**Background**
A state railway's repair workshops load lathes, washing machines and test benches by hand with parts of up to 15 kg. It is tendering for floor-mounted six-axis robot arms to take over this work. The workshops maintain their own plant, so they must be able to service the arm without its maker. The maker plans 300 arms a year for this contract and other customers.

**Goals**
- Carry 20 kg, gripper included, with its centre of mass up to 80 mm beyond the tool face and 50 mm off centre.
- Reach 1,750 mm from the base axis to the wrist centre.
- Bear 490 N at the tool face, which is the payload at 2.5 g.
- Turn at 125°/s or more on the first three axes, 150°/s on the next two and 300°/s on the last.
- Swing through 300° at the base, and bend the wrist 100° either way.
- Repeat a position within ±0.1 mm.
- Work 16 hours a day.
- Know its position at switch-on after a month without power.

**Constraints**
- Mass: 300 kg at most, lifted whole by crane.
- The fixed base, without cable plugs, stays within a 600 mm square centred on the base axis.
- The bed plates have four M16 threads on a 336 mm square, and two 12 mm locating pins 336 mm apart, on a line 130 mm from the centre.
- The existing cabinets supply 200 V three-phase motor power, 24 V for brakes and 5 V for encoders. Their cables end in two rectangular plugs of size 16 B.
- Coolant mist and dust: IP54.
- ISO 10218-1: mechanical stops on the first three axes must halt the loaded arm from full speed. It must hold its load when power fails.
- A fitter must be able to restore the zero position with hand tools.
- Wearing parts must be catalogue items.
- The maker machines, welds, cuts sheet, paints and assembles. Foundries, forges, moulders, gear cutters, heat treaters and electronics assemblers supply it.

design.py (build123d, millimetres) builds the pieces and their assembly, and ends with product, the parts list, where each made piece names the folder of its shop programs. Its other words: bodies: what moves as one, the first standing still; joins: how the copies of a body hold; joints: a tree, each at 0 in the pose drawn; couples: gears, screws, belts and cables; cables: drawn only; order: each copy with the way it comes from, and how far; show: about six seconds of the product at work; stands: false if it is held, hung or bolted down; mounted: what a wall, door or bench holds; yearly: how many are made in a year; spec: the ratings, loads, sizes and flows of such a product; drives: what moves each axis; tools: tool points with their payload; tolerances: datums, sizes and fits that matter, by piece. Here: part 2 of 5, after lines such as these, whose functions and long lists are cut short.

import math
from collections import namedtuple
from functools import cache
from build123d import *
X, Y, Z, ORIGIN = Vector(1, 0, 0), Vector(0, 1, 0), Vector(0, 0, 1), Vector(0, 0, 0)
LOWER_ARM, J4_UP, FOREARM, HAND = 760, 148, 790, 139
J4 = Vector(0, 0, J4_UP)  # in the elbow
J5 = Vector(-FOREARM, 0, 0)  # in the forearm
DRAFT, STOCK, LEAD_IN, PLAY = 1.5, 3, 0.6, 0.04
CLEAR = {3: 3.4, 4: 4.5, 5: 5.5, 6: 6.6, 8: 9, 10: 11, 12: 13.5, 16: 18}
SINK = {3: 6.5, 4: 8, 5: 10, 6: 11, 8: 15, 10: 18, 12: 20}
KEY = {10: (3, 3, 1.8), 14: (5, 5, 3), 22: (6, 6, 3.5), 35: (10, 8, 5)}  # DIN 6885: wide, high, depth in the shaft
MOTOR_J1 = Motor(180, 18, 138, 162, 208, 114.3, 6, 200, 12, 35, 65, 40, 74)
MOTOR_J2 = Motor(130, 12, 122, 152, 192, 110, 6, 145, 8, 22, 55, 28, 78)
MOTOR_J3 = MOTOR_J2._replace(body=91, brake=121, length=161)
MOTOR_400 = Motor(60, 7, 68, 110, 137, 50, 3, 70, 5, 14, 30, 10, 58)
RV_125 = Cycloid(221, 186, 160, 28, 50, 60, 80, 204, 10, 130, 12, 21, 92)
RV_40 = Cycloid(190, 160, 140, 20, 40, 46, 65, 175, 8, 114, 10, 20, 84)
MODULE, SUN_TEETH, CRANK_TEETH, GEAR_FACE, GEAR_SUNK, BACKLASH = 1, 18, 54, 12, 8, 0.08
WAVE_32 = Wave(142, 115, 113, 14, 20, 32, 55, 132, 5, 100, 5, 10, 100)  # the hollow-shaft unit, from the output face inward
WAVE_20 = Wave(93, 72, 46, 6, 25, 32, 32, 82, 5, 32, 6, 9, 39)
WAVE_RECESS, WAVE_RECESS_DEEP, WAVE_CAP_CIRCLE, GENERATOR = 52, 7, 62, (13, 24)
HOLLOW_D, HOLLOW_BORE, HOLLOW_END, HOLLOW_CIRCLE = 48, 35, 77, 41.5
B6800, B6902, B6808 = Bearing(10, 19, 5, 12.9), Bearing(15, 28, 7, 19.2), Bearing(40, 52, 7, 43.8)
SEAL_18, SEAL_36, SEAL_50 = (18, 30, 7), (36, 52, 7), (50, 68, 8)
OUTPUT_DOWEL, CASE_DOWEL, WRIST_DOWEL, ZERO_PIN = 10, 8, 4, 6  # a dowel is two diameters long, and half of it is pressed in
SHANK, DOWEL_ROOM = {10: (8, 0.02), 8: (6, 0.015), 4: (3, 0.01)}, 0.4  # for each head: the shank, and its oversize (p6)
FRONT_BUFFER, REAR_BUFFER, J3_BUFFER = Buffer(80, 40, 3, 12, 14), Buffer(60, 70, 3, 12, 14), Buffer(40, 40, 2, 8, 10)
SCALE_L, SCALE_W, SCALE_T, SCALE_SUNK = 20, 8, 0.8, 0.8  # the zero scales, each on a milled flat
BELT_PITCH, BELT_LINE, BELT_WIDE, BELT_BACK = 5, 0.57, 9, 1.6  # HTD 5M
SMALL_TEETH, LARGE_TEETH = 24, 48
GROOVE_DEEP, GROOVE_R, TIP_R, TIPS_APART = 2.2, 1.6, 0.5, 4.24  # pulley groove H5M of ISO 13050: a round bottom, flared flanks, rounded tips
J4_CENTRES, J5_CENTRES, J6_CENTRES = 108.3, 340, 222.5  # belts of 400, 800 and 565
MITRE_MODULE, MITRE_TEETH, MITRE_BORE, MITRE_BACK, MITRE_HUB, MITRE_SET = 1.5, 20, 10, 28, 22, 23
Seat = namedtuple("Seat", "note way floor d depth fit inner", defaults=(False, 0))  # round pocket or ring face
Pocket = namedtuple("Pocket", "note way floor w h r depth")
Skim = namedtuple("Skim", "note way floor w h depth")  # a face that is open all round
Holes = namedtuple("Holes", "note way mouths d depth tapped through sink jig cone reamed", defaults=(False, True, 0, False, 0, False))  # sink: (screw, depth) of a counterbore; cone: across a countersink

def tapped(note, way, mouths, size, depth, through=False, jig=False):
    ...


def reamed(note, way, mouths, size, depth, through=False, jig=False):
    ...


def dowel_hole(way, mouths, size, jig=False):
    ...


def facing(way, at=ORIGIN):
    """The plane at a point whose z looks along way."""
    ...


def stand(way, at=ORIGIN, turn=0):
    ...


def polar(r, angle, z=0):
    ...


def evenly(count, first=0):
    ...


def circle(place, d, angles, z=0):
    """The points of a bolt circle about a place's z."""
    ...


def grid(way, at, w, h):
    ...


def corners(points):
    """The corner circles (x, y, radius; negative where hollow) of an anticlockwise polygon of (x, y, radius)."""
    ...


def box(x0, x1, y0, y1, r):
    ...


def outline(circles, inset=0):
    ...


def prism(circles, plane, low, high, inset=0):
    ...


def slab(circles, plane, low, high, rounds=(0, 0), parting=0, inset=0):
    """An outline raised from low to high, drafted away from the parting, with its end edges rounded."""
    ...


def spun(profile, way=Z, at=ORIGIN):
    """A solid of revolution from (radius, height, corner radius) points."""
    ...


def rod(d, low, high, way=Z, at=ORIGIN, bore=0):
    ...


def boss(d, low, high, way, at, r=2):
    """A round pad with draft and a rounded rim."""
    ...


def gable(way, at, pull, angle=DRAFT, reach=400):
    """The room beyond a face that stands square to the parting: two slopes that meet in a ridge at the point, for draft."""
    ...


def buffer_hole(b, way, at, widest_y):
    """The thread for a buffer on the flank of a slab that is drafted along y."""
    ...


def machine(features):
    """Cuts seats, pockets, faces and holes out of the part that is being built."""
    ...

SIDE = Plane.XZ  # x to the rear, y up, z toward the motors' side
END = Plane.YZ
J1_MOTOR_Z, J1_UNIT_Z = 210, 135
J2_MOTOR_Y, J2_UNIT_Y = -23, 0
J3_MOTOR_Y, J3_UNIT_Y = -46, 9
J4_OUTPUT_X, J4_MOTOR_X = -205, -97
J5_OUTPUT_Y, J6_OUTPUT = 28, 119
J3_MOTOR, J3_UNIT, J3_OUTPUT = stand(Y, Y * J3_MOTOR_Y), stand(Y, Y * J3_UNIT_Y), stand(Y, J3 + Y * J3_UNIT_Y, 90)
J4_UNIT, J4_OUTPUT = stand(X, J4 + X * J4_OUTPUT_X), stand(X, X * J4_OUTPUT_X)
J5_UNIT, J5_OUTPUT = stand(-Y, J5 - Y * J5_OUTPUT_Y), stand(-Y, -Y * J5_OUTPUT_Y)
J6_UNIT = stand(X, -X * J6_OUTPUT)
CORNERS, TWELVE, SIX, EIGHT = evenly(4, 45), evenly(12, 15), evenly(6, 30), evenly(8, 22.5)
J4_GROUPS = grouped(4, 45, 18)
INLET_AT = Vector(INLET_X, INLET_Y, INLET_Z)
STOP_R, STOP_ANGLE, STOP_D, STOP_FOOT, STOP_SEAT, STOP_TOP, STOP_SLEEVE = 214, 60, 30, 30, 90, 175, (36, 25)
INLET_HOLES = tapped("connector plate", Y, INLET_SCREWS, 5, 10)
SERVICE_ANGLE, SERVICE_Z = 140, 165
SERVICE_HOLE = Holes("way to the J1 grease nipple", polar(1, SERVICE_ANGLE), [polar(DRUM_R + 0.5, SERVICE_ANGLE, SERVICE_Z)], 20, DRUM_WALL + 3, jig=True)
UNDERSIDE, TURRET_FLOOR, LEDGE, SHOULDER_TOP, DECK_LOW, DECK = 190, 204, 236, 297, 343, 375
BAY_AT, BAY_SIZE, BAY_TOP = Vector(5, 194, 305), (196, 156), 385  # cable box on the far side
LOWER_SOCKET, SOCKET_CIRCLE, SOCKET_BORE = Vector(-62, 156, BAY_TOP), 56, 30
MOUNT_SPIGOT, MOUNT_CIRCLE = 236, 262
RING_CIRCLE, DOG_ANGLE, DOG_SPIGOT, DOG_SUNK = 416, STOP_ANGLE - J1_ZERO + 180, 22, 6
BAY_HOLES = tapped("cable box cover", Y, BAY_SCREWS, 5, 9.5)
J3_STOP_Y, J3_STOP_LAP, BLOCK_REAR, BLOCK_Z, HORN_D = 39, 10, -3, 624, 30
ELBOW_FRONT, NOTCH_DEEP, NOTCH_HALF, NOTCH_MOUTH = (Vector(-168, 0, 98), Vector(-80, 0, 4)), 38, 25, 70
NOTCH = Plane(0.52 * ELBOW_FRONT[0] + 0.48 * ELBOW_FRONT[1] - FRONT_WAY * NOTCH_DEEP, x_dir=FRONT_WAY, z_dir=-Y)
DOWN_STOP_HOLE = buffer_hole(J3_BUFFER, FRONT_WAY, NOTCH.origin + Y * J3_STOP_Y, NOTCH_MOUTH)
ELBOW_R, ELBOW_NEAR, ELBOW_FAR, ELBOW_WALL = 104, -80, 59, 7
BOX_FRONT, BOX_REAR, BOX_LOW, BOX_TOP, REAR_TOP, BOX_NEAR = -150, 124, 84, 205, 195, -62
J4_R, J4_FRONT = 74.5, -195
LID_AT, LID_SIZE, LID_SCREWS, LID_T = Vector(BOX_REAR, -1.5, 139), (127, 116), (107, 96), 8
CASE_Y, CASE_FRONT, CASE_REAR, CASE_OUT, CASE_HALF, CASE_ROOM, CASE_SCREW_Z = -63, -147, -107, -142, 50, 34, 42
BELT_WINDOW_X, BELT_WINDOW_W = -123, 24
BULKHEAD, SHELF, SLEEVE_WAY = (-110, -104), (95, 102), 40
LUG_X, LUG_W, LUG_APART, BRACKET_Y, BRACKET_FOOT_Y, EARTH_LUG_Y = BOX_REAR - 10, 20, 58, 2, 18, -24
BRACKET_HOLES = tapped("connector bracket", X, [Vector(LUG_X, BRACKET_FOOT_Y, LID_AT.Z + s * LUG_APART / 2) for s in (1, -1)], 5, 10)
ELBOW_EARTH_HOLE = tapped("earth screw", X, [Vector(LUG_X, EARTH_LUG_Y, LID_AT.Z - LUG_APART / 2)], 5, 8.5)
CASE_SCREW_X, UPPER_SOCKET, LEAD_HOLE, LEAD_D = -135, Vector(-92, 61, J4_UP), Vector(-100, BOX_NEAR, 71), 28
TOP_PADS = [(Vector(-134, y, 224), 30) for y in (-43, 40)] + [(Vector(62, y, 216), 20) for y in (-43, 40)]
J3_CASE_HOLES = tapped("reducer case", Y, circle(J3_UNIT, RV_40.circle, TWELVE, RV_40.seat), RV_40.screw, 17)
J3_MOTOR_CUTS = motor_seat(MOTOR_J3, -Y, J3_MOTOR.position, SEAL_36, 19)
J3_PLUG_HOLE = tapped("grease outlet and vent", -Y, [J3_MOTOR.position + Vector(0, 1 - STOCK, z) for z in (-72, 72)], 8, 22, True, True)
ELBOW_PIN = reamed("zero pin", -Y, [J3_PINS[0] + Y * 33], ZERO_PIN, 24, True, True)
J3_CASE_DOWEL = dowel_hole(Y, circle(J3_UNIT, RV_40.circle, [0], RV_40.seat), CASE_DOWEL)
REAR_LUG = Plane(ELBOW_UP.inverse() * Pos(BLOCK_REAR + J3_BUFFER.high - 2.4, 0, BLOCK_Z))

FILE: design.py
UP_STOP_HOLE = buffer_hole(J3_BUFFER, -REAR_LUG.x_dir, REAR_LUG.origin + Y * J3_STOP_Y, 0)
J3_SCALE, J4_SCALE = Vector(SCALE_SUNK + 0.8 - ELBOW_R, ELBOW_FAR - 5, 0), Vector(J4_FRONT + 4.5, J4_R - SCALE_SUNK, J4_UP)
LIMIT_DOG_HOLES = tapped("dogs that narrow the range", Y, [Vector(0, ELBOW_FAR - 1, 117).rotate(Axis.Y, a) for a in (-5, -40)], 8, 12)  # the front one stands higher, clear of the buffer's seat
SPARE_HOLE = tapped("spare thread", -Y, [J4 + Vector(-168, -J4_R, 0)], 6, 8)
J4_CASE_HOLES = tapped("reducer case", -X, circle(J4_UNIT, WAVE_32.circle, TWELVE, WAVE_32.seat), WAVE_32.screw, 14.5)
LID_HOLES = tapped("rear lid", X, grid(X, LID_AT, *LID_SCREWS), 5, 10)
CASE_HOLES = tapped("belt case", -Y, [Vector(CASE_SCREW_X, CASE_Y, J4_UP + s * CASE_SCREW_Z) for s in (1, -1)], 6, 12)
UPPER_SOCKET_HOLES = tapped("conduit socket", Y, circle(stand(Y, UPPER_SOCKET), SOCKET_CIRCLE, CORNERS), 4, 8.5)
ELBOW_CUTS = [
    Seat("reducer flange", Y, J3_UNIT.position + Y * RV_40.seat, RV_40.flange + 2, ELBOW_FAR - J3_UNIT_Y - RV_40.seat + 1),
    Seat("reducer spigot", Y, J3_UNIT.position - Y * 4, RV_40.spigot, RV_40.seat + 4, True), J3_CASE_HOLES, J3_CASE_DOWEL, LIMIT_DOG_HOLES,
    Pocket("flat for the J3 zero scale", Y, J3_SCALE + Vector(-7, -4.5, 0), 14, 40, 6.5, 9.5), Pocket("flat for the J4 zero scale", Y, J4_SCALE, SCALE_W + 4, SCALE_L + 6, 4.2, 2),
    Seat("socket pad", Y, UPPER_SOCKET, 80, STOCK + 1), Seat("conduit way", Y, UPPER_SOCKET - Y * 12, SOCKET_BORE, 12, True), UPPER_SOCKET_HOLES,
    Pocket("motor face", -Y, J3_MOTOR.position, MOTOR_J3.square + 2, MOTOR_J3.square + 2, 10.5, STOCK + 4), *J3_MOTOR_CUTS, J3_PLUG_HOLE,
    Pocket("belt case pad", -Y, Vector(CASE_FRONT + 29.5, CASE_Y, J4_UP), 62, 2 * CASE_HALF + 16, 10.5, 14),
    Pocket("belt window", -Y, Vector(BELT_WINDOW_X, CASE_Y + 12, J4_UP), BELT_WINDOW_W, 2 * CASE_ROOM, 6.5, 12), CASE_HOLES,
    Seat("lead way", -Y, LEAD_HOLE + Y * 10, LEAD_D, 12),
    Skim("J4 face", -X, J4 + X * J4_FRONT, 2 * J4_R + 10, 2 * J4_R + 10, 8),
    Seat("reducer flange", -X, J4_UNIT.position + X * WAVE_32.seat, WAVE_32.flange + 1, J4_OUTPUT_X + WAVE_32.seat - J4_FRONT),
    Seat("reducer spigot", -X, J4_UNIT.position + X * (WAVE_32.length + 1), WAVE_32.body, WAVE_32.length + 1 - WAVE_32.seat, True), J4_CASE_HOLES,
    Pocket("lid face", X, LID_AT, LID_SIZE[0] + 14, LID_SIZE[1] + 14, 10.5, 8), LID_HOLES,
    Pocket("lid opening and lugs", X, Vector(LUG_X, LID_AT.Y, LID_AT.Z), LID_SCREWS[0] - 15, LID_SCREWS[1] - 15, 10.5, BOX_REAR - LUG_X), BRACKET_HOLES, ELBOW_EARTH_HOLE,
    *[tapped("equipment pad", Z, [p], 8 if d > 20 else 6, 9, jig=True) for p, d in TOP_PADS], ELBOW_PIN, DOWN_STOP_HOLE, UP_STOP_HOLE, SPARE_HOLE]


@cache
def elbow_body():
    shell = corners([(BOX_FRONT, BOX_TOP + 1, 13), (BOX_FRONT, 112, 13), *[(p.X, p.Z, 13) for p in ELBOW_FRONT], (62, 20, 14), (72, BOX_LOW, 5), (BOX_REAR - 2, BOX_LOW, 13), (BOX_REAR - 2, REAR_TOP, 13), (100, REAR_TOP, 13), (78, BOX_TOP + 1, 13)])
    with BuildPart() as body:
        add(slab(shell, SIDE, -ELBOW_FAR + 1, -BOX_NEAR, (9, 9)))
        add(spun([(0, ELBOW_NEAR), (ELBOW_R - 1.5, ELBOW_NEAR, 4), (ELBOW_R + 0.5, 0), (ELBOW_R - 1, ELBOW_FAR, 2), (0, ELBOW_FAR)], Y))
        add(spun([(0, J4_FRONT - 6), (J4_R, J4_FRONT - 6), (J4_R, BOX_FRONT + 2, 4), (52, BOX_FRONT + 12), (0, BOX_FRONT + 12)], X, J4) - gable(-X, X * (J4_FRONT - STOCK - 1), Y))
        w, h = LID_SIZE
        add(slab(box(BOX_REAR - 19, BOX_REAR + STOCK + 1, LID_AT.Z - h / 2 - 1, LID_AT.Z + h / 2 + 1, 4), SIDE, -LID_AT.Y - w / 2, w / 2 - LID_AT.Y, (2, 2)))
        add(slab(box(CASE_FRONT - 2, CASE_REAR + 3, J4_UP - CASE_HALF - 2, J4_UP + CASE_HALF + 2, 4), SIDE, 45, STOCK - 1 - CASE_Y))
        add(boss(72, -12, STOCK - 1, Y, UPPER_SOCKET))
        for p, d in TOP_PADS:
            low, high = sorted((0, -p.Y - math.copysign(d / 2, p.Y)))
            add(slab(box(p.X - d / 2, p.X + d / 2, BOX_TOP - 8, p.Z + 1.1, 6), SIDE, low, high, (4 * (p.Y > 0), 4 * (p.Y < 0))))
        add(slab(box(-42, 4, -117, -92, 4), SIDE, -ELBOW_FAR + 3, -33, (1.5, 1.5)))
        lug = [REAR_LUG.from_local_coords((x, 0, z)) for x, z in ((0, 56), (0, -24), (14, -24))]
        add(slab(corners([*[(p.X, p.Z, 4) for p in lug], (BOX_REAR - 6, BOX_LOW - 5, 4), (BOX_REAR - 6, BOX_LOW + 5, 3), (60, BOX_LOW + 5, 3)]), SIDE, -ELBOW_FAR - 0.5, 10, (2, 2)))
        add(slab(box(0, NOTCH_DEEP + 10, -NOTCH_HALF, NOTCH_HALF, 5), NOTCH, -NOTCH_MOUTH, NOTCH_HALF + 1 - J3_STOP_Y, (0, 2), -NOTCH_MOUTH), mode=Mode.SUBTRACT)
        add(boss(2 * ELBOW_R - 26, ELBOW_NEAR - 1, J3_MOTOR_Y - STOCK + 1, Y, ORIGIN, 4), mode=Mode.SUBTRACT)
    return body.part


@cache
def elbow_cores():
    top, low = BOX_TOP - ELBOW_WALL, BOX_LOW + ELBOW_WALL + 2
    side = [(BULKHEAD[1] + 6, top - 6, 6), (BULKHEAD[1] - 6, SHELF[0] + 6, -6), (-134, SHELF[0] - 7, 7), (-131, 78, 8), (-108, 56, 9), (0, 0, -ELBOW_R - 3),
            (72, low + 6, 6), (BOX_REAR - 26, low + 6, 6), (BOX_REAR - 26, REAR_TOP - ELBOW_WALL - 7, 6), (66, top - 6, 6)]
    far, near = ELBOW_WALL + 1 - ELBOW_FAR, -BOX_NEAR - ELBOW_WALL
    w, h = LID_SCREWS
    with BuildPart() as room:
        add(slab(side, SIDE, far, near, (3, 3)))
        add(slab(box(-21, NOTCH_DEEP + 10, -2 * NOTCH_HALF, NOTCH_HALF + ELBOW_WALL, 10), NOTCH, -NOTCH_MOUTH, NOTCH_HALF + ELBOW_WALL + 1 - J3_STOP_Y, (0, 4), -NOTCH_MOUTH), mode=Mode.SUBTRACT)
        add([slab(box(BOX_FRONT + ELBOW_WALL, BULKHEAD[0], SHELF[1], top, 6), SIDE, far, near, (3, 3)), rod(SLEEVE_WAY, BULKHEAD[0] - 5, BULKHEAD[1] + 5, X, J4)])
        add([slab(box(-150, -124, z - 9, z + 14, 4), SIDE, 42, 70, (3, 0), 70) for z in (J4_UP + CASE_SCREW_Z + 1, J4_UP - CASE_SCREW_Z - 6)], mode=Mode.SUBTRACT)
        add([boss(24, 0, 21, -Y, p, 4) for p in LIMIT_DOG_HOLES.mouths] + [boss(14, 0, 15, -Y, p) for p in UPPER_SOCKET_HOLES.mouths], mode=Mode.SUBTRACT)
        add(slab(box(-w / 2 + 9, w / 2 - 9, -h / 2 + 9, h / 2 - 9, 12), facing(X, LID_AT), -30, 35, parting=35))
        seat = J4_OUTPUT_X + WAVE_32.seat - STOCK
        add(spun([(0, J4_FRONT - 35), (WAVE_32.flange / 2 - 2, J4_FRONT - 35), (WAVE_32.flange / 2 - STOCK, seat, 3), (WAVE_32.body / 2 - STOCK, seat), (WAVE_32.body / 2 - STOCK - 1, BOX_FRONT - 2), (45, BOX_FRONT), (44, -138), (0, -138)], X, J4))
        for p in BRACKET_HOLES.mouths + ELBOW_EARTH_HOLE.mouths:
            plan = box(p.Y - LUG_W / 2, p.Y + LUG_W / 2, *sorted((p.Z - math.copysign(7, p.Z - LID_AT.Z), p.Z + math.copysign(30, p.Z - LID_AT.Z))), 4)
            add(slab(plan, END, LUG_X - 17, LUG_X + STOCK, (3, 0), LUG_X), mode=Mode.SUBTRACT)
    seat = J3_UNIT_Y + RV_40.seat + STOCK
    with BuildPart() as bore:
        add(spun([(0, ELBOW_NEAR - 20), (18, ELBOW_NEAR - 20), (19, J3_MOTOR_Y + 19, 3), (RV_40.spigot / 2 - STOCK - 1, J3_MOTOR_Y + 19, 1), (RV_40.spigot / 2 - STOCK, seat),
                  (RV_40.flange / 2 - STOCK, seat, 3), (RV_40.flange / 2 - STOCK + 1.5, ELBOW_FAR + 30), (0, ELBOW_FAR + 30)], Y))
    return [room.part, bore.part]


def make_elbow_housing():
    with BuildPart() as elbow:
        add(elbow_body())
        add(elbow_cores(), mode=Mode.SUBTRACT)
        machine(ELBOW_CUTS)
    return elbow.part


# ---- Forearm: flange, ribbed neck, motor bay and fork in one casting
FORE_R, FORE_HALF, FORE_REAR, FORE_WALL = 56, 67, -421, 6
FLANGE_FRONT, FLANGE_REAR, NECK_R, NECK_BORE, RIB_W = -222, -196, 38, 60, 25
FORK_HALF, FORK_END, CHEEK_BOSS_Y, CHEEK_BOSS_R, OPENING = 48.5, -690, 39.5, 48, 44
COVER_SCREW_Z, COVER_SCREW_XS = 50.5, [-762] + [FORE_REAR - 91.5 * k for k in range(4)]
COVER_SCREWS = [(x, s * COVER_SCREW_Z) for x in COVER_SCREW_XS for s in (1, -1)] + [(-FOREARM - COVER_SCREW_Z, 0), (FORE_REAR + COVER_SCREW_Z, 0)]
LEDGE_Y, LEDGE_Z, PLATE_SIZE, PLATE_SCREWS, PLATE_T, SLIDE = 52, 33, (70, 88), (44, 77), 5, 3
WRIST_MOTORS = [(-Y, J5 + Vector(J5_CENTRES, -LEDGE_Y, 0)), (Y, J5 + Vector(J6_CENTRES, LEDGE_Y, 0))]
LIP_Y = J5_OUTPUT_Y + WAVE_20.front
# Side walls under the covers carry the shear from top to bottom; each motor passes through a window of its own
SIDE_WALL, J6_WINDOW, J5_WINDOW_FRONT, WINDOW_HALF = (51, 58), (-609, -521), -491, 40
# The ledges back the side wall where it is milled away for a motor plate; they run on past the window's corners and taper out
LEDGE_L, LEDGE_T, LEDGE_TAPER = 124, 13, 25
MOTOR_BAY_END = FORE_REAR + 39  # the wall thickens toward the neck, whose ribs end on it
J4_GRIP = 16
J4_OUTPUT_HOLES = Holes("output screws", X, circle(J4_OUTPUT, WAVE_32.out_circle, J4_GROUPS), CLEAR[5], J4_GRIP + 2, jig=True)
J4_DOWEL = dowel_hole(X, circle(J4_OUTPUT, WAVE_32.dowel_circle, [0]), WRIST_DOWEL, True)
# The seats of the screws' heads are milled from the sides, since no spot facer reaches past the fork
HEAD_SEATS = [Pocket("seat of an output screw", way, p - X * (J4_GRIP + 5.5) - way * 4.5, 11, 19, 5.2, J4_R - abs(p.Y)) for p in J4_OUTPUT_HOLES.mouths for way in [Y * math.copysign(1, p.Y)]]
FOREARM_SCALE, WITNESS_W = Vector(FLANGE_REAR - 4.5, J4_R - SCALE_SUNK, 0), 6
COVER_HOLES = [tapped("cover", way, [Vector(x, 0, z) + way * FORE_HALF for x, z in COVER_SCREWS], 4, 8) for way in (-Y, Y)]
CHEEK_HOLES = [tapped("reducer or bearing cap", way, circle(stand(way, J5), WAVE_20.circle, SIX, LIP_Y), 5, 9) for way in (-Y, Y)]
LEDGE_HOLES = [tapped("motor plate", way, grid(way, at, *PLATE_SCREWS), 4, 8) for way, at in WRIST_MOTORS]
SLEEVE_FLANGE, SLEEVE_T = 66, 3
CHEEK_BORES = [Seat("cheek bore", way, J5 + way * (CHEEK_BOSS_Y - 1), WAVE_20.body, LIP_Y - CHEEK_BOSS_Y + 1, True) for way in (-Y, Y)]  # bored in line
FOREARM_CUTS = [
    *[f for way, at in WRIST_MOTORS for f in (
        Skim("cover face", way, X * (FORE_REAR - FOREARM) / 2 + way * FORE_HALF, FOREARM + FORE_REAR + 2 * FORE_R + 6, 2 * FORE_R + 6, 6),
        Seat("cheek recess", way, J5 + way * LIP_Y, WAVE_20.flange + 1, FORE_HALF - LIP_Y),
        Pocket("motor ledges", way, at, PLATE_SIZE[0] + 2 * SLIDE + 2, PLATE_SIZE[1] + 1, 5.5, FORE_HALF - LEDGE_Y),
        Pocket("J5 witness groove", way, J5 - X * (FORE_R + 3) + way * (FORK_HALF - 1), 8, WITNESS_W, 2.6, FORE_HALF - FORK_HALF + 1))],
    *CHEEK_BORES, *HEAD_SEATS, Pocket("flat for the zero scale", Y, FOREARM_SCALE, SCALE_W + 4, SCALE_L + 6, 4.2, 2),
    *COVER_HOLES, *CHEEK_HOLES, *LEDGE_HOLES,
    Skim("flange face", X, X * FLANGE_REAR, 2 * J4_R + 8, 2 * J4_R + 8, 8),
    Seat("reducer output", X, X * J4_OUTPUT_X, WAVE_32.output, FLANGE_REAR - J4_OUTPUT_X, True),
    Seat("cable sleeve", X, X * (J4_OUTPUT_X - SLEEVE_T), SLEEVE_FLANGE + 0.2, SLEEVE_T), J4_OUTPUT_HOLES, J4_DOWEL]
GRIP_X = -326  # where a grommet holds the wrist leads in the neck
GRIP_SQUEEZE, GRIP_LEAD = 1.25, 3  # on each side it is squeezed by more than the cored bore strays
FORE_OUTLINE = [(-FOREARM, 0, FORE_R), (FORE_REAR, 0, FORE_R)]


@cache
def forearm_body():
    wide = FORE_HALF + STOCK - 1
    with BuildPart() as body:
        add(prism(FORE_OUTLINE, SIDE, -80, 80))
        add(prism(corners([(wide + 1.6, 0), (wide, 60), (-wide, 60), (-wide - 1.6, 0), (-wide, -60), (wide, -60)]), END, -900, 0), mode=Mode.INTERSECT)
        add(spun([(0, FORE_REAR), (NECK_R + 10, FORE_REAR + 10), (NECK_R - 1, FORE_REAR + 66, 40), (NECK_R + 2, FLANGE_FRONT - 2, 4), (J4_R, FLANGE_FRONT + 2.5, 4), (J4_R, FLANGE_REAR + 6), (0, FLANGE_REAR + 6)], X))
        add(gable(X, X * (FLANGE_REAR + STOCK + 1), Z), mode=Mode.SUBTRACT)
        rib = [(FORE_REAR + 20, 47, 9), (FORE_REAR + 75, 42, 150), (-290, 47, 200), (FLANGE_FRONT + 14, 65, 9)]
        rib = corners([(x, -r, c) for x, r, c in rib] + rib[::-1])
        add(slab(rib, Plane.XY, -RIB_W / 2, RIB_W / 2, (7, 7)))
        upright = prism(rib, SIDE, -RIB_W / 2 - 2, RIB_W / 2 + 2) & prism(corners([(RIB_W / 2 + 1.5, 0), (RIB_W / 2 - 0.5, 70), (0.5 - RIB_W / 2, 70), (-RIB_W / 2 - 1.5, 0), (0.5 - RIB_W / 2, -70), (RIB_W / 2 - 0.5, -70)]), END, -500, 0)
        add(upright.fillet(4, [e for e in upright.edges() if abs(e.center().Z) > 40 and abs(e.center().Y) > 10 and e.length > 12]))
    return body.part


@cache
def forearm_cores():
    front = FORK_END + FORE_WALL + 1
    with BuildPart() as room:
        bay = corners([(front, -FORE_R + FORE_WALL, 8), (MOTOR_BAY_END, -FORE_R + FORE_WALL, 49), (MOTOR_BAY_END, FORE_R - FORE_WALL, 49), (front, FORE_R - FORE_WALL, 8)])
        add(slab(bay, SIDE, -SIDE_WALL[0], SIDE_WALL[0], (5, 5)))
        recess = [(front + 12, OPENING - 8, 8), (front + 12, 8 - OPENING, 8), (FORE_REAR, 0, OPENING)]
        add([slab(recess, facing(way), SIDE_WALL[1], FORE_HALF + 30, (3, 0), FORE_HALF + 30, -1) for way in (Y, -Y)])
        crest, foot = LEDGE_L / 2, LEDGE_L / 2 + LEDGE_TAPER
        ledge = corners([(-crest, LEDGE_Z - 2, 10), (crest, LEDGE_Z - 2, 10), (foot, FORE_R, 4), (foot, 70, 4), (-foot, 70, 4), (-foot, FORE_R, 4)])
        add([slab(ledge, Plane(stand(way, at, turn)), -LEDGE_T, STOCK, (3, 0), STOCK) for way, at in WRIST_MOTORS for turn in (0, 180)], mode=Mode.SUBTRACT)
        for side, j5, j6 in (((0, FORE_HALF), LEDGE_Z, WINDOW_HALF), ((-FORE_HALF, 0), WINDOW_HALF, LEDGE_Z)):
            windows = [box(*J6_WINDOW, -j6, j6, 10), [(J5_WINDOW_FRONT + 10, j5 - 10, 10), (J5_WINDOW_FRONT + 10, 10 - j5, 10), (FORE_REAR + WINDOW_HALF - j5, 0, j5)]]
            add([slab(window, SIDE, *side, inset=-1.5) for window in windows])
        add(spun([(0, FORE_REAR), (NECK_BORE / 2, FORE_REAR), (NECK_BORE / 2, FLANGE_FRONT - 10), (NECK_BORE / 2 - 3, FLANGE_FRONT + 4), (NECK_BORE / 2 - 3, FLANGE_REAR + 40), (0, FLANGE_REAR + 40)], X))
    with BuildPart() as fork:
        add(slab(box(-FOREARM - FORE_R - 25, FORK_END, -FORK_HALF, FORK_HALF, 16), Plane.XY, -FORE_R - 20, FORE_R + 20, inset=-1.5))
        add([boss(2 * CHEEK_BOSS_R - 1, -FORK_HALF - 4, -CHEEK_BOSS_Y, way, J5) for way in (Y, -Y)], mode=Mode.SUBTRACT)
        add(rod(WAVE_20.body - 2 * STOCK, -FORE_HALF - 30, FORE_HALF + 30, Y, J5))
    return [room.part, fork.part]


def make_forearm():
    with BuildPart() as forearm:
        add(forearm_body())
        add(forearm_cores(), mode=Mode.SUBTRACT)
        machine(FOREARM_CUTS)
    return forearm.part

# ---- Forearm cover: z = 0 on its gasket, x as in the forearm
COVER_T, COVER_H, COVER_WALL, DOME_R = 5, 24.5, 4, 48
COVER_MID = (FORE_REAR - FOREARM) / 2
COVER_BOLTS = Holes("screws", Z, [Vector(x, z, COVER_H) for x, z in COVER_SCREWS], CLEAR[4], COVER_H, sink=(4, COVER_H - COVER_T + 0.5))
COVER_CUTS = [Skim("joint face", -Z, X * COVER_MID, FOREARM + FORE_REAR + 2 * FORE_R + 8, 2 * FORE_R + 8, STOCK), COVER_BOLTS]


@cache
def cover_body():
    with BuildPart() as body:
        add(slab(FORE_OUTLINE, Plane.XY, 1 - STOCK, COVER_T, (0, 1.5), 1 - STOCK))
        add(slab(FORE_OUTLINE, Plane.XY, 1, COVER_H, (0, 15), 1, FORE_R - DOME_R))
        fillet([e for e in body.edges() if abs(e.center().Z - COVER_T) < 0.01 and e.bounding_box().size.Y < 2 * DOME_R + 1 and abs(e.center().Y) < DOME_R + 1], 3)
    return body.part


@cache
def cover_cores():
    return [slab(FORE_OUTLINE, Plane.XY, -STOCK, COVER_H - COVER_WALL, (0, 15 - COVER_WALL), -STOCK, FORE_R - DOME_R + COVER_WALL)]


def make_forearm_cover():
    with BuildPart() as cover:
        add(cover_body())
        add(cover_cores(), mode=Mode.SUBTRACT)
        machine(COVER_CUTS)
    return cover.part


# ---- Wrist body: origin at the wrist centre, its nose toward -x
# The J5 output is bedded in liquid sealant, like the cycloidal ones
WRIST_R, WRIST_HALF, NOSE_R, NOSE, CHAMBER, WRIST_WALL = 47, 38, 46.5, 64, 46, 6
TRUNNION_CIRCLE = 59
J5_OUTPUT_HOLES = Holes("output screws", -Y, circle(J5_OUTPUT, WAVE_20.out_circle, EIGHT), CLEAR[WAVE_20.out_screw], WRIST_WALL)
TRUNNION_HOLES = tapped("trunnion", Y, circle(stand(Y), TRUNNION_CIRCLE, SIX, WRIST_HALF), 4, 8.5)
J5_DOWEL = reamed("dowel", -Y, circle(J5_OUTPUT, WAVE_20.dowel_circle, [0]), SHANK[WRIST_DOWEL][0], WRIST_WALL, True)
BEVEL_PORTS = [tapped("grease plug", way, [way * WRIST_R], 8, WRIST_R - CHAMBER / 2, True, True) for way in (X.rotate(Axis.Y, 45), X.rotate(Axis.Y, -45))]  # inlet and outlet
NOSE_HOLES = tapped("J6 reducer", -X, circle(J6_UNIT, WAVE_20.circle, SIX, J6_OUTPUT - NOSE), 5, 11.5)
WRIST_CUTS = [
    *[Seat("side face", way, way * WRIST_HALF, 2 * CHEEK_BOSS_R + 8, 12) for way in (-Y, Y)],
    Seat("room for the reducer", -Y, -Y * (J5_OUTPUT_Y + 2), WAVE_20.body + 2, WRIST_HALF - J5_OUTPUT_Y - 2),
    Seat("reducer output", -Y, -Y * J5_OUTPUT_Y, WAVE_20.output, 2, True),
    Seat("bevel chamber", Y, Y * (WRIST_WALL - J5_OUTPUT_Y), CHAMBER, WRIST_HALF + J5_OUTPUT_Y - WRIST_WALL, True), TRUNNION_HOLES,
    J5_OUTPUT_HOLES, J5_DOWEL, *BEVEL_PORTS,
    *[Pocket("J5 witness groove", way, way * (NOSE_R - 1) - X * (NOSE - 3), 16, WITNESS_W, 2.6, 2) for way in (-Y, Y)],
    Skim("nose face", -X, -X * NOSE, 2 * NOSE_R + 6, 2 * NOSE_R + 24, 6),
    Seat("J6 housing", -X, -X * 26, CHAMBER, NOSE - 26, True), NOSE_HOLES]


@cache
def wrist_body_blank():
    with BuildPart() as body:
        add(rod(2 * WRIST_R, -WRIST_HALF - 5, WRIST_HALF + 5, Y))
        add([gable(way, way * (WRIST_HALF + STOCK), Z) for way in (Y, -Y)], mode=Mode.SUBTRACT)
        add(spun([(0, 0), (NOSE_R - 9, 0), (NOSE_R - 9, 12), (NOSE_R, 27, 20), (NOSE_R, NOSE + 5), (0, NOSE + 5)], -X))
        add(gable(-X, -X * (NOSE + STOCK), Z), mode=Mode.SUBTRACT)
        add(slab(box(-NOSE + 1, -NOSE + 18, -9, 9, 4), Plane.XY, -55, 55, (2, 2)))
    return body.part


@cache
def wrist_cores():
    with BuildPart() as room:
        add(rod(CHAMBER - 2 * STOCK, WRIST_WALL + STOCK - J5_OUTPUT_Y, WRIST_HALF + 30, Y))
        add(rod(CHAMBER - 2 * STOCK - 2, 0, NOSE + 30, -X))
        add(gable(-Y, Y * (WRIST_WALL + STOCK + 1 - J5_OUTPUT_Y), Z), mode=Mode.SUBTRACT)
    return [room.part]


def make_wrist_body():
    with BuildPart() as wrist:
        add(wrist_body_blank())
        add(wrist_cores(), mode=Mode.SUBTRACT)
        machine(WRIST_CUTS)
    return wrist.part


# ---- Turned pieces: an outside and a bore, each as (diameter, up to z) steps from one end
Turning = namedtuple("Turning", "start outside bore orings", defaults=((),))  # orings: (spigot, z of the groove's middle)
BREAK, SPIGOT_GROOVE = 0.4, 3


def oring_bore(spigot):
    return round(spigot - 3.2)


def stepped(start, steps, side):
    """The (radius, z) line along steps, with every corner that stands out broken. side: 1 outside, -1 in a bore."""
    line, z = [], start
    for k, (d, end) in enumerate(steps):
        r = d / 2
        before, after = (steps[j][0] / 2 if 0 <= j < len(steps) else r - side * 9 for j in (k - 1, k + 1))
        rises = [side * (r - other) * (end - z > 1.2 and r > least) for other, least in ((before, 4), (after, 0))]
        low, high = (max(rise, 0) if rise < 1 else BREAK for rise in rises)
        line += [(r - side * low, z), (r, z + low), (r, end - high), (r - side * high, end)]
        z = end
    line = [(round(r, 4), z) for r, z in line]
    return [p for p, before in zip(line, [None] + line) if p != before]


def turn(t):
    """Revolves a turning in the part that is being built."""
    bore = stepped(t.start, t.bore or [(0, t.outside[-1][1])], -1)
    with BuildSketch(Plane.XZ, mode=Mode.PRIVATE) as section:
        Polygon(*stepped(t.start, t.outside, 1), *bore[::-1], align=None)
    revolve(Plane.XZ * section.sketch_local, Axis.Z)
    for spigot, z in t.orings:
        add(rod(spigot + 1, z - SPIGOT_GROOVE / 2, z + SPIGOT_GROOVE / 2, bore=oring_bore(spigot)), mode=Mode.SUBTRACT)


def keyway_reach(bore):
    _, tall, deep = KEY[bore]
    return bore / 2 + tall - deep + 0.3


def keyway(bore, low, high):
    return prism(box(0, keyway_reach(bore), -KEY[bore][0] / 2, KEY[bore][0] / 2, 0), Plane.XY, low, high)


def keyseat(shaft, z, length):
    wide, _, deep = KEY[shaft]
    return prism([(0, z - (length - wide) / 2, wide / 2), (0, z + (length - wide) / 2, wide / 2)], END, shaft / 2 - deep, shaft)


def spur(teeth):
    """Involute outline, 20 degrees, with a tooth on +x."""
    pitch = MODULE * teeth / 2
    base, root, tip = pitch * math.cos(math.radians(20)), pitch - 1.25 * MODULE, pitch + MODULE
    involute = lambda r: math.tan(a := math.acos(min(base / r, 1))) - a
    half = lambda r: math.degrees((math.pi * MODULE - BACKLASH) / 4 / pitch + involute(pitch) - involute(r))
    foot, edges = max(base, root), []
    flank = (foot, (foot + tip) / 2, tip)
    for a in evenly(teeth):
        up, down = ([polar(r, a + s * half(r)) for r in flank] for s in (-1, 1))
        edges += [Edge.make_three_point_arc(*up), Edge.make_line(up[-1], down[-1]), Edge.make_three_point_arc(*down[::-1])]
        gap = [down[0], *([polar(root, a + half(foot)), polar(root, a + 360 / teeth - half(foot))] if root < foot else []), polar(foot, a + 360 / teeth - half(foot))]
        edges += [Edge.make_line(p, q) for p, q in zip(gap, gap[1:])]
    return Face(Wire(edges))


# ---- J1 mount: carries motor and reducer in line, and bolts under the turret; z down from the motor's face
MOUNT_D, MOUNT_T, MOUNT_BODY, MOUNT_PLAY = 286, 16, 224, 0.11
MOUNT_SHOULDER, MOUNT_REAR = J1_MOTOR_Z - UNDERSIDE, J1_MOTOR_Z - J1_UNIT_Z
MOUNT_END, MOUNT_WALL = MOUNT_REAR + RV_125.seat, 24
J1_MOUNT = Turning(0, [(MOUNT_SPIGOT - MOUNT_PLAY, MOUNT_SHOULDER), (MOUNT_D, MOUNT_SHOULDER + MOUNT_T), (MOUNT_BODY, MOUNT_END)],
                   [(MOTOR_J1.spigot, 6.5), (SEAL_50[1], 15.5), (SEAL_50[1] - 8, MOUNT_WALL), (RV_125.spigot, MOUNT_END)], [(MOUNT_SPIGOT, 7.5)])
J1_NIPPLE_HOLE, J1_VENT_HOLE = (tapped(note, way, [way * MOUNT_BODY / 2 + Z * (J1_MOTOR_Z - SERVICE_Z)], size, (MOUNT_BODY - RV_125.spigot) / 2, True, True) for note, way, size in (("grease inlet", X, 6), ("vent plug", -X, 8)))
J1_CASE_DOWEL = dowel_hole(Z, circle(Pos(), RV_125.circle, [0], MOUNT_END), CASE_DOWEL, True)
MOUNT_CUTS = [tapped("motor screws", -Z, circle(Pos(), MOTOR_J1.circle, CORNERS), MOTOR_J1.screw, 20, jig=True),
              Holes("turret screws", -Z, circle(Pos(), MOUNT_CIRCLE, TWELVE, MOUNT_SHOULDER), CLEAR[10], MOUNT_T, jig=True),
              tapped("reducer case", Z, circle(Pos(), RV_125.circle, TWELVE, MOUNT_END), RV_125.screw, 21, jig=True),
              reamed("turret dowel", -Z, circle(Pos(), MOUNT_CIRCLE, [0], MOUNT_SHOULDER), CASE_DOWEL, CASE_DOWEL - DOWEL_ROOM, jig=True), J1_CASE_DOWEL, J1_NIPPLE_HOLE, J1_VENT_HOLE]


def make_j1_mount():
    with BuildPart() as mount:
        turn(J1_MOUNT)
        machine(MOUNT_CUTS)
    return mount.part


# ---- Input gears: z from the motor's face
SLEEVE_FROM, KEY_FROM, GEAR_NECK, GEAR_STEM, HOB_ROOM, RELIEF_W = 7, 9, 15.2, 22, 14, 6
InputGear = namedtuple("InputGear", "motor sleeve tip")
GEAR_J1 = InputGear(MOTOR_J1, SEAL_50[0], J1_MOTOR_Z - J1_UNIT_Z + RV_125.length - GEAR_SUNK)
GEAR_J2 = InputGear(MOTOR_J2, SEAL_36[0], J2_UNIT_Y - J2_MOTOR_Y + RV_125.length - GEAR_SUNK)
GEAR_J3 = InputGear(MOTOR_J3, SEAL_36[0], J3_UNIT_Y - J3_MOTOR_Y + RV_40.length - GEAR_SUNK)


def gear_blank(g):
    teeth = g.tip - GEAR_FACE
    return Turning(SLEEVE_FROM, [(g.sleeve, g.motor.shaft_l + 7), (GEAR_STEM, teeth - HOB_ROOM), (GEAR_NECK, teeth), (MODULE * (SUN_TEETH + 2), g.tip)],
                   [(g.motor.shaft + 0.02, g.motor.shaft_l), (CLEAR[6], g.tip)])


def keyway_relief(g):
    """The groove into which the slotting tool runs out: its diameter, and the z where it begins."""
    return math.ceil(2 * math.hypot(keyway_reach(g.motor.shaft), KEY[g.motor.shaft][0] / 2)), KEY_FROM + g.motor.key_l + 2


def input_gear(g):
    relief_d, relief_z = keyway_relief(g)
    with BuildPart() as gear:
        turn(gear_blank(g))
        with BuildSketch(Plane.XY.offset(g.tip - GEAR_FACE)):
            Circle(GEAR_STEM / 2)
            add(spur(SUN_TEETH), mode=Mode.SUBTRACT)
        extrude(amount=GEAR_FACE, mode=Mode.SUBTRACT)
        add([rod(relief_d, relief_z, relief_z + RELIEF_W), keyway(g.motor.shaft, SLEEVE_FROM, relief_z + 1)], mode=Mode.SUBTRACT)
    return gear.part


def make_j1_input_gear():
    return input_gear(GEAR_J1)


def make_j2_input_gear():
    return input_gear(GEAR_J2)


def make_j3_input_gear():
    return input_gear(GEAR_J3)


# ---- Pulleys
PULLEY_HUB, PULLEY_FLANGE, PULLEY_L, PULLEY_FLANGE_D, KEEPER_T = 6, 7.5, 18, 43, 2
PULLEY_KEY_Z, SET_SCREW_Z, HUB_D, TIP_STOCK = 11.5, 3.4, 26, 0.4
PULLEY_ON_MOTOR = MOTOR_400.shaft_l - PULLEY_L  # flush with the end of the plain shaft, where its set screw locks it
PULLEY_Y = LEDGE_Y + PULLEY_ON_MOTOR
BELT_FROM = PULLEY_FLANGE + (PULLEY_L - PULLEY_FLANGE - BELT_WIDE) / 2


def pulley_d(teeth):
    return round(teeth * BELT_PITCH / math.pi - 2 * BELT_LINE, 2)


PULLEY = Turning(0, [(HUB_D, PULLEY_HUB), (PULLEY_FLANGE_D, PULLEY_FLANGE), (pulley_d(SMALL_TEETH) + TIP_STOCK, PULLEY_L)], [(14, PULLEY_L)])
SET_SCREW_HOLE = tapped("set screw", -X, [Vector(-HUB_D / 2, 0, SET_SCREW_Z)], 4, HUB_D / 2 - 7, True, True)
LARGE_FLANGE, LARGE_END = HOLLOW_END + 0.5, HOLLOW_END + 12
J4_PULLEY = Turning(HOLLOW_END - 4, [(56, LARGE_FLANGE - 1.5), (82, LARGE_FLANGE), (pulley_d(LARGE_TEETH) + TIP_STOCK, LARGE_END)], [(HOLLOW_D, HOLLOW_END), (HOLLOW_BORE, LARGE_END)])
J4_PULLEY_HOLES = Holes("screws", Z, circle(Pos(), HOLLOW_CIRCLE, CORNERS, LARGE_END), CLEAR[3], LARGE_END - HOLLOW_END)


def pulley_teeth(teeth):
    """The circles of a pulley's outline: tip, bottom and tip of each groove, the first on +x."""
    r = pulley_d(teeth) / 2
    half = math.degrees(math.asin(TIPS_APART / 2 / (r - TIP_R)))
    groove = [(r - TIP_R, -half, TIP_R), (r - GROOVE_DEEP + GROOVE_R, 0, -GROOVE_R), (r - TIP_R, half, TIP_R)]
    return [(*tuple(polar(out, a + turn))[:2], size) for a in evenly(teeth) for out, turn, size in groove]


def groove_teeth(teeth, low, high):
    with BuildSketch(mode=Mode.PRIVATE) as grooves:
        Circle(pulley_d(teeth) / 2 + 1)
        add(Face(outline(pulley_teeth(teeth))), mode=Mode.SUBTRACT)
    extrude(Pos(0, 0, low) * grooves.sketch_local, amount=high - low, dir=Z, mode=Mode.SUBTRACT)


def small_pulley():
    turn(PULLEY)
    groove_teeth(SMALL_TEETH, PULLEY_FLANGE, PULLEY_L)
    add(keyway(14, 0, PULLEY_L), mode=Mode.SUBTRACT)


def make_pulley():
    with BuildPart() as pulley:
        small_pulley()
        machine([SET_SCREW_HOLE])
    return pulley.part


def make_shaft_pulley():
    """Without the hub, where the shaft's seal needs the room."""
    with BuildPart() as pulley:
        small_pulley()
        split(bisect_by=Plane.XY.offset(PULLEY_HUB))
    return pulley.part


def make_j4_pulley():
    with BuildPart() as pulley:
        turn(J4_PULLEY)
        groove_teeth(LARGE_TEETH, LARGE_FLANGE, LARGE_END)
        machine([J4_PULLEY_HOLES])
    return pulley.part


# ---- Wrist shafts and their housings: z from the wrist centre
COLLAR_D, INNER_BEARING, SPACER_L, SHORT_KEY = 18, MITRE_BACK + 2, 3, 10
TIGHT, SLIP, FLOAT = 0.02, 0.02, 0.2
MITRE_SEAT, JOURNAL, KEYED = MITRE_BORE - SLIP, B6902.bore - SLIP, 14 - SLIP
# In the steel trunnion the bearing behind the mitre gear is pressed home and takes its thrust; the other's outer ring slides, and stands clear of the shoulder.
# In the J6 housing both are pressed, for the wave generator thrusts either way: the land between them is as long as the sleeve, each within 0.02, which their play takes up
SEAT_6902, SLIDING_6902 = B6902.outside - TIGHT, B6902.outside + SLIP
OUTER_BEARING = PULLEY_Y - SPACER_L - B6902.width
SHAFT_END, PULLEY_KEY, MITRE_KEY = PULLEY_Y + PULLEY_L - 0.5, PULLEY_Y + PULLEY_KEY_Z, MITRE_BACK - 7
SEAL_END = PULLEY_Y + PULLEY_HUB - 0.5  # a lip seal here parts the grease of each wrist shaft from its belt
SEAL_FLOOR = SEAL_END - SEAL_18[2]
J5_GENERATOR, J6_GENERATOR = [J5_OUTPUT_Y + z for z in GENERATOR], [J6_OUTPUT - z for z in GENERATOR[::-1]]
PILOT_BEARING, NOSE_BEARING = J5_OUTPUT_Y + SPACER_L + FLOAT, J6_GENERATOR[0] - SPACER_L - B6902.width
Shaft = namedtuple("Shaft", "turning keys")  # keys: (shaft diameter, z)
J5_SHAFT = Shaft(Turning(PILOT_BEARING, [(B6800.bore + TIGHT / 2, J5_GENERATOR[0] - 1.5), (KEYED, J5_GENERATOR[1]), (COLLAR_D, OUTER_BEARING), (JOURNAL, SEAL_END), (KEYED, SHAFT_END)], []),
                 [(14, sum(J5_GENERATOR) / 2 - 0.5), (14, PULLEY_KEY)])
J6_SHAFT = Shaft(Turning(12, [(MITRE_SEAT, MITRE_BACK), (COLLAR_D, INNER_BEARING), (JOURNAL, SEAL_END), (KEYED, SHAFT_END)], []), [(MITRE_BORE, MITRE_KEY), (14, PULLEY_KEY)])
NOSE_SHAFT = Shaft(Turning(12, [(MITRE_SEAT, MITRE_BACK), (COLLAR_D, INNER_BEARING), (JOURNAL, J6_GENERATOR[0] - 0.5), (KEYED, J6_GENERATOR[1] - 0.5)], []), [(MITRE_BORE, MITRE_KEY), (14, sum(J6_GENERATOR) / 2 - 0.5)])
# The end screw of each shaft clamps through sleeves and inner rings to the collar, never through the balls
SPACER, SIDE_SLEEVE, NOSE_SLEEVE = (Turning(0, [(18.9, length)], [(15.1, length)]) for length in (SPACER_L, OUTER_BEARING - INNER_BEARING - B6902.width, NOSE_BEARING - INNER_BEARING - B6902.width))
SEAL_SLEEVE = Turning(0, [(SEAL_18[0], SPACER_L + PULLEY_HUB)], [(15.1, SPACER_L + PULLEY_HUB)])
# The J5 wave generator draws itself into its cup: this collar hands that thrust to the pilot bearing, and a spacer to the wrist body
THRUST_COLLAR = Turning(PILOT_BEARING + B6800.width, [(12.6, J5_GENERATOR[0] - 3.5), (COLLAR_D, J5_GENERATOR[0])], [(10.1, J5_GENERATOR[0] - 2), (14.1, J5_GENERATOR[0])])
BEARING_LIP, TRUNNION_FLANGE, SUPPORT_BEARING = 24, WRIST_HALF + 5, 49
SUPPORT_FLOAT = 1.5  # the J5 reducer alone holds the wrist along its axis: the support bearing's inner ring slides on the trunnion
TRUNNION = Turning(MITRE_BACK + 1, [(CHAMBER - PLAY, WRIST_HALF), (68, TRUNNION_FLANGE), (43.5, SUPPORT_BEARING - SUPPORT_FLOAT), (B6808.bore - SLIP, SEAL_END)],
                   [(SEAT_6902, INNER_BEARING + B6902.width), (BEARING_LIP, OUTER_BEARING - FLOAT), (SLIDING_6902, SEAL_FLOOR), (SEAL_18[1], SEAL_END)], [(CHAMBER, WRIST_HALF - 4)])
TRUNNION_BOLTS = Holes("screws", Z, circle(Pos(), TRUNNION_CIRCLE, SIX, TRUNNION_FLANGE), CLEAR[4], TRUNNION_FLANGE - WRIST_HALF)
CAP_Y = J5_OUTPUT_Y + WAVE_20.length
BEARING_CAP = Turning(SUPPORT_BEARING - 1, [(WAVE_20.body - PLAY, LIP_Y), (WAVE_20.flange, CAP_Y)], [(B6808.outside - TIGHT, SUPPORT_BEARING + B6808.width), (48, CAP_Y)])
BEARING_CAP_BOLTS = Holes("screws", Z, circle(Pos(), WAVE_20.circle, SIX, CAP_Y), CLEAR[5], CAP_Y - LIP_Y)
INPUT_CAP_END = PULLEY_Y - 0.5
INPUT_CAP = Turning(OUTER_BEARING - 0.5, [(WAVE_RECESS - PLAY, CAP_Y), (71, INPUT_CAP_END), (40, SEAL_END)],
                    [(SEAT_6902, OUTER_BEARING + B6902.width), (BEARING_LIP, SEAL_FLOOR), (SEAL_18[1], SEAL_END)], [(WAVE_RECESS, CAP_Y - 3)])
INPUT_CAP_BOLTS = Holes("screws", Z, circle(Pos(), WAVE_CAP_CIRCLE, CORNERS, INPUT_CAP_END), CLEAR[3], INPUT_CAP_END - CAP_Y)
NOSE_END = J6_OUTPUT - WAVE_20.length
J6_HOUSING = Turning(MITRE_BACK + 1, [(CHAMBER - PLAY, NOSE), (2 * NOSE_R, NOSE_END), (WAVE_RECESS - PLAY, NOSE_BEARING + B6902.width + 1)],
                     [(SEAT_6902, INNER_BEARING + B6902.width), (BEARING_LIP, NOSE_BEARING), (SEAT_6902, NOSE_BEARING + B6902.width + 1)], [(CHAMBER, NOSE - 4), (WAVE_RECESS, NOSE_END + 3)])
J6_HOUSING_BOLTS = Holes("screws", Z, circle(Pos(), WAVE_20.circle, SIX, NOSE_END), CLEAR[5], NOSE_END - NOSE)
J6_WITNESS = Holes("J6 witness mark", Y, [Vector(0, NOSE_R, NOSE_END - 4)], 2, 0.5, through=False, jig=True)

# The tool face has eight M5 on a circle of 57 and a centre hole of 6 H7; it is not a face to ISO 9409-1
TOOL_D, TOOL_CIRCLE, TOOL_GRIP = 67, 57, 12
TOOL_FLANGE = Turning(J6_OUTPUT - 2, [(TOOL_D, HAND)], [(WAVE_20.output, J6_OUTPUT), (6, HAND)])
TOOL_BOLTS = Holes("reducer screws", Z, circle(Pos(), WAVE_20.out_circle, EIGHT, HAND), CLEAR[WAVE_20.out_screw], HAND - J6_OUTPUT, sink=(WAVE_20.out_screw, HAND - J6_OUTPUT - TOOL_GRIP))
TOOL_HOLES = tapped("tool screws", Z, circle(Pos(), TOOL_CIRCLE, EIGHT, HAND), 5, 10)
J6_DOWEL = dowel_hole(-Z, circle(Pos(), WAVE_20.dowel_circle, [0], J6_OUTPUT), WRIST_DOWEL, True)
FLANGE_WITNESS = J6_WITNESS._replace(mouths=[Vector(0, TOOL_D / 2, J6_OUTPUT + 2)])

SLEEVE_END = BULKHEAD[1] + 3 - J4_OUTPUT_X
CABLE_SLEEVE = Turning(-SLEEVE_T, [(SLEEVE_FLANGE, 0), (HOLLOW_BORE - 2, SLEEVE_END)], [(HOLLOW_BORE - 7, SLEEVE_END)])
SOCKET_T, SOCKET_L, SOCKET_SQUARE, SOCKET_R, CUFF_D, CUFF_RIM, CONDUIT_END = 5, 24, 54, 6, 42, (46, 2), 6
SOCKET = Turning(0, [(73, SOCKET_T), (47, SOCKET_L)], [CUFF_RIM, (CUFF_D, SOCKET_L)])
SOCKET_BOLTS = Holes("screws", Z, circle(Pos(), SOCKET_CIRCLE, CORNERS, SOCKET_T), CLEAR[4], SOCKET_T)

# The stops
DOG_L, DOG_GRIP = 28, 15  # the spigot takes the blow, and the screw only keeps the dog from tipping
DOG_RELIEF = 0.4  # the spigot ends so far short of its seat's floor, and the shoulder alone bears on the ring
STOP_PIN = Turning(STOP_FOOT, [(STOP_D - 0.1, STOP_TOP)], [])
STOP_DOG = Turning(DOG_RELIEF, [(DOG_SPIGOT - PLAY, DOG_SUNK), (STOP_D, DOG_L)], [(CLEAR[12], DOG_GRIP), (SINK[12], DOG_L)])


def end_thread(s):
    return tapped("end screw", Z, [Z * s.turning.outside[-1][1]], 5, 9)


def shaft(s):
    with BuildPart() as part:
        turn(s.turning)
        add([keyseat(d, z, SHORT_KEY) for d, z in s.keys], mode=Mode.SUBTRACT)
        machine([end_thread(s)])
    return part.part


def drilled(turning, *holes):
    with BuildPart() as part:
        turn(turning)
        machine(holes)
    return part.part


def make_j5_shaft():
    return shaft(J5_SHAFT)


def make_j6_shaft():
    return shaft(J6_SHAFT)


def make_nose_shaft():
    return shaft(NOSE_SHAFT)


def make_spacer():
    return drilled(SPACER)


def make_seal_sleeve():
    return drilled(SEAL_SLEEVE)


def make_side_sleeve():
    return drilled(SIDE_SLEEVE)


def make_nose_sleeve():
    return drilled(NOSE_SLEEVE)


def make_thrust_collar():
    return drilled(THRUST_COLLAR)


def make_trunnion():
    return drilled(TRUNNION, TRUNNION_BOLTS)


def make_bearing_cap():
    return drilled(BEARING_CAP, BEARING_CAP_BOLTS)


def make_input_cap():
    return drilled(INPUT_CAP, INPUT_CAP_BOLTS)


def make_j6_housing():
    return drilled(J6_HOUSING, J6_HOUSING_BOLTS, J6_WITNESS)


def make_tool_flange():
    return drilled(TOOL_FLANGE, TOOL_BOLTS, TOOL_HOLES, J6_DOWEL, FLANGE_WITNESS)


def make_cable_sleeve():
    return drilled(CABLE_SLEEVE)


def make_conduit_socket():
    with BuildPart() as socket:
        turn(SOCKET)
        with BuildSketch():
            RectangleRounded(SOCKET_SQUARE, SOCKET_SQUARE, SOCKET_R)
        extrude(amount=SOCKET_L, mode=Mode.INTERSECT)
        machine([SOCKET_BOLTS])
    return socket.part


def make_stop_pin():
    return drilled(STOP_PIN)


def make_stop_dog():
    return drilled(STOP_DOG)


# ---- J4 belt case, in the elbow's coordinates
# Its joints with the elbow, the motor plate and the motor are bedded in liquid sealant, which isn't drawn
CASE_AT = Vector((CASE_FRONT + CASE_REAR) / 2, (CASE_Y + CASE_OUT) / 2, J4_UP)
CASE_DEEP, CASE_R, J4_PLATE_T, J4_PLATE_SCREWS = 33, 4, J4_MOTOR_X - CASE_REAR, (50, 2 * CASE_SCREW_Z)
J4_PLATE_AT = Vector(CASE_REAR, CASE_AT.Y - 2, J4_UP)
CASE_BOLTS = Holes("elbow screws", -Y, [p + Y * (CASE_OUT - CASE_Y) for p in CASE_HOLES.mouths], CLEAR[6], CASE_Y - CASE_OUT, sink=(6, 9))
J4_PLATE_HOLES = tapped("motor plate", X, grid(X, J4_PLATE_AT, *J4_PLATE_SCREWS), 5, 10.5)
BELT_ROOM_Y = (-134, -74)  # the motor plate laps its mouth by 4 or more, wherever it is slid
SIGHT_HOLE = Holes("way to the belt, to lay it on and try its tension", Z, [Vector(CASE_REAR - 13, J4_PLATE_AT.Y, J4_UP + CASE_HALF)], SERVICE_HOLE.d, CASE_HALF - CASE_ROOM, jig=True)
CASE_CUTS = [Pocket("belt room", X, Vector(CASE_REAR - CASE_DEEP, sum(BELT_ROOM_Y) / 2, J4_UP), BELT_ROOM_Y[1] - BELT_ROOM_Y[0], 2 * CASE_ROOM, 9, CASE_DEEP), J4_PLATE_HOLES, CASE_BOLTS, SIGHT_HOLE,
             Pocket("belt window", Y, Vector(BELT_WINDOW_X, BELT_ROOM_Y[1] - 9, J4_UP), BELT_WINDOW_W, 2 * CASE_ROOM - 2, 6.5, CASE_Y - BELT_ROOM_Y[1] + 9)]


def make_belt_case():
    with BuildPart() as case:
        with BuildSketch(facing(X, Vector(CASE_FRONT, CASE_AT.Y, J4_UP))):
            RectangleRounded(CASE_Y - CASE_OUT, 2 * CASE_HALF, CASE_R)
        extrude(amount=CASE_REAR - CASE_FRONT)
        machine(CASE_CUTS)
    return case.part


# ---- Flat pieces: an outline, cut-outs, and the holes that are drilled afterwards
Flat = namedtuple("Flat", "t outline cutouts drilled", defaults=((),))


def rectangle(w, h, r, x=0, y=0):
    return box(x - w / 2, x + w / 2, y - h / 2, y + h / 2, r)


def rounds(points, d):
    return [[(p.X, p.Y, d / 2)] for p in points]


def slots(points, d, way):
    return [[(*tuple(p - way * SLIDE)[:2], d / 2), (*tuple(p + way * SLIDE)[:2], d / 2)] for p in points]


def seen(way, at, points):
    """Points as they lie on the plate that sits at a point and looks along way."""
    return [facing(way, at).to_local_coords(p) for p in points]


def flat(f):
    with BuildPart() as part:
        with BuildSketch():
            for circles, mode in [(f.outline, Mode.ADD)] + [(c, Mode.SUBTRACT) for c in f.cutouts]:
                if len(circles) == 1:
                    with Locations(circles[0][:2]):
                        Circle(circles[0][2], mode=mode)
                else:
                    add(Face(outline(circles)), mode=mode)
        extrude(amount=f.t)
        machine(f.drilled)
    return part.part


def motor_holes(at, t):
    return tapped("motor screws", Z, circle(Pos(at), MOTOR_400.circle, CORNERS, t), MOTOR_400.screw, t, True, True)


PLUG_XS, PLUG_CUTOUT, PLUG_SCREWS, PLUG_FLANGE, INLET_T, COVER_SHEET = (-62, 62), (35, 82), (32, 103), (43, 113), 5, 2  # Han 16 B panel cut-out
BOARD_SIZE, BOARD_SCREWS, BOARD_T, STANDOFF_L, STANDOFF_D = (72, 76), (63, 67), 1.6, 30, 4.2
# The cells face outward and lie crosswise behind a hatch between the sockets, so they are changed without touching a lead
BOARD_PLACE, HATCH, HATCH_COVER, HATCH_SCREWS = Pos(5, 0, INLET_T - STANDOFF_L - BOARD_T) * Rot(0, 0, 90), rectangle(44, 66, 5, -1), rectangle(62, 92, 5), (44, 80)
HATCH_HOLES = tapped("battery cover", Z, grid(Z, Z * INLET_T, *HATCH_SCREWS), 4, INLET_T, True, True)
INLET_BOLTS, BAY_BOLTS, LID_BOLTS = (rounds(seen(way, at, h.mouths), CLEAR[5]) for way, at, h in ((Y, INLET_AT, INLET_HOLES), (Y, BAY_AT, BAY_HOLES), (X, LID_AT, LID_HOLES)))
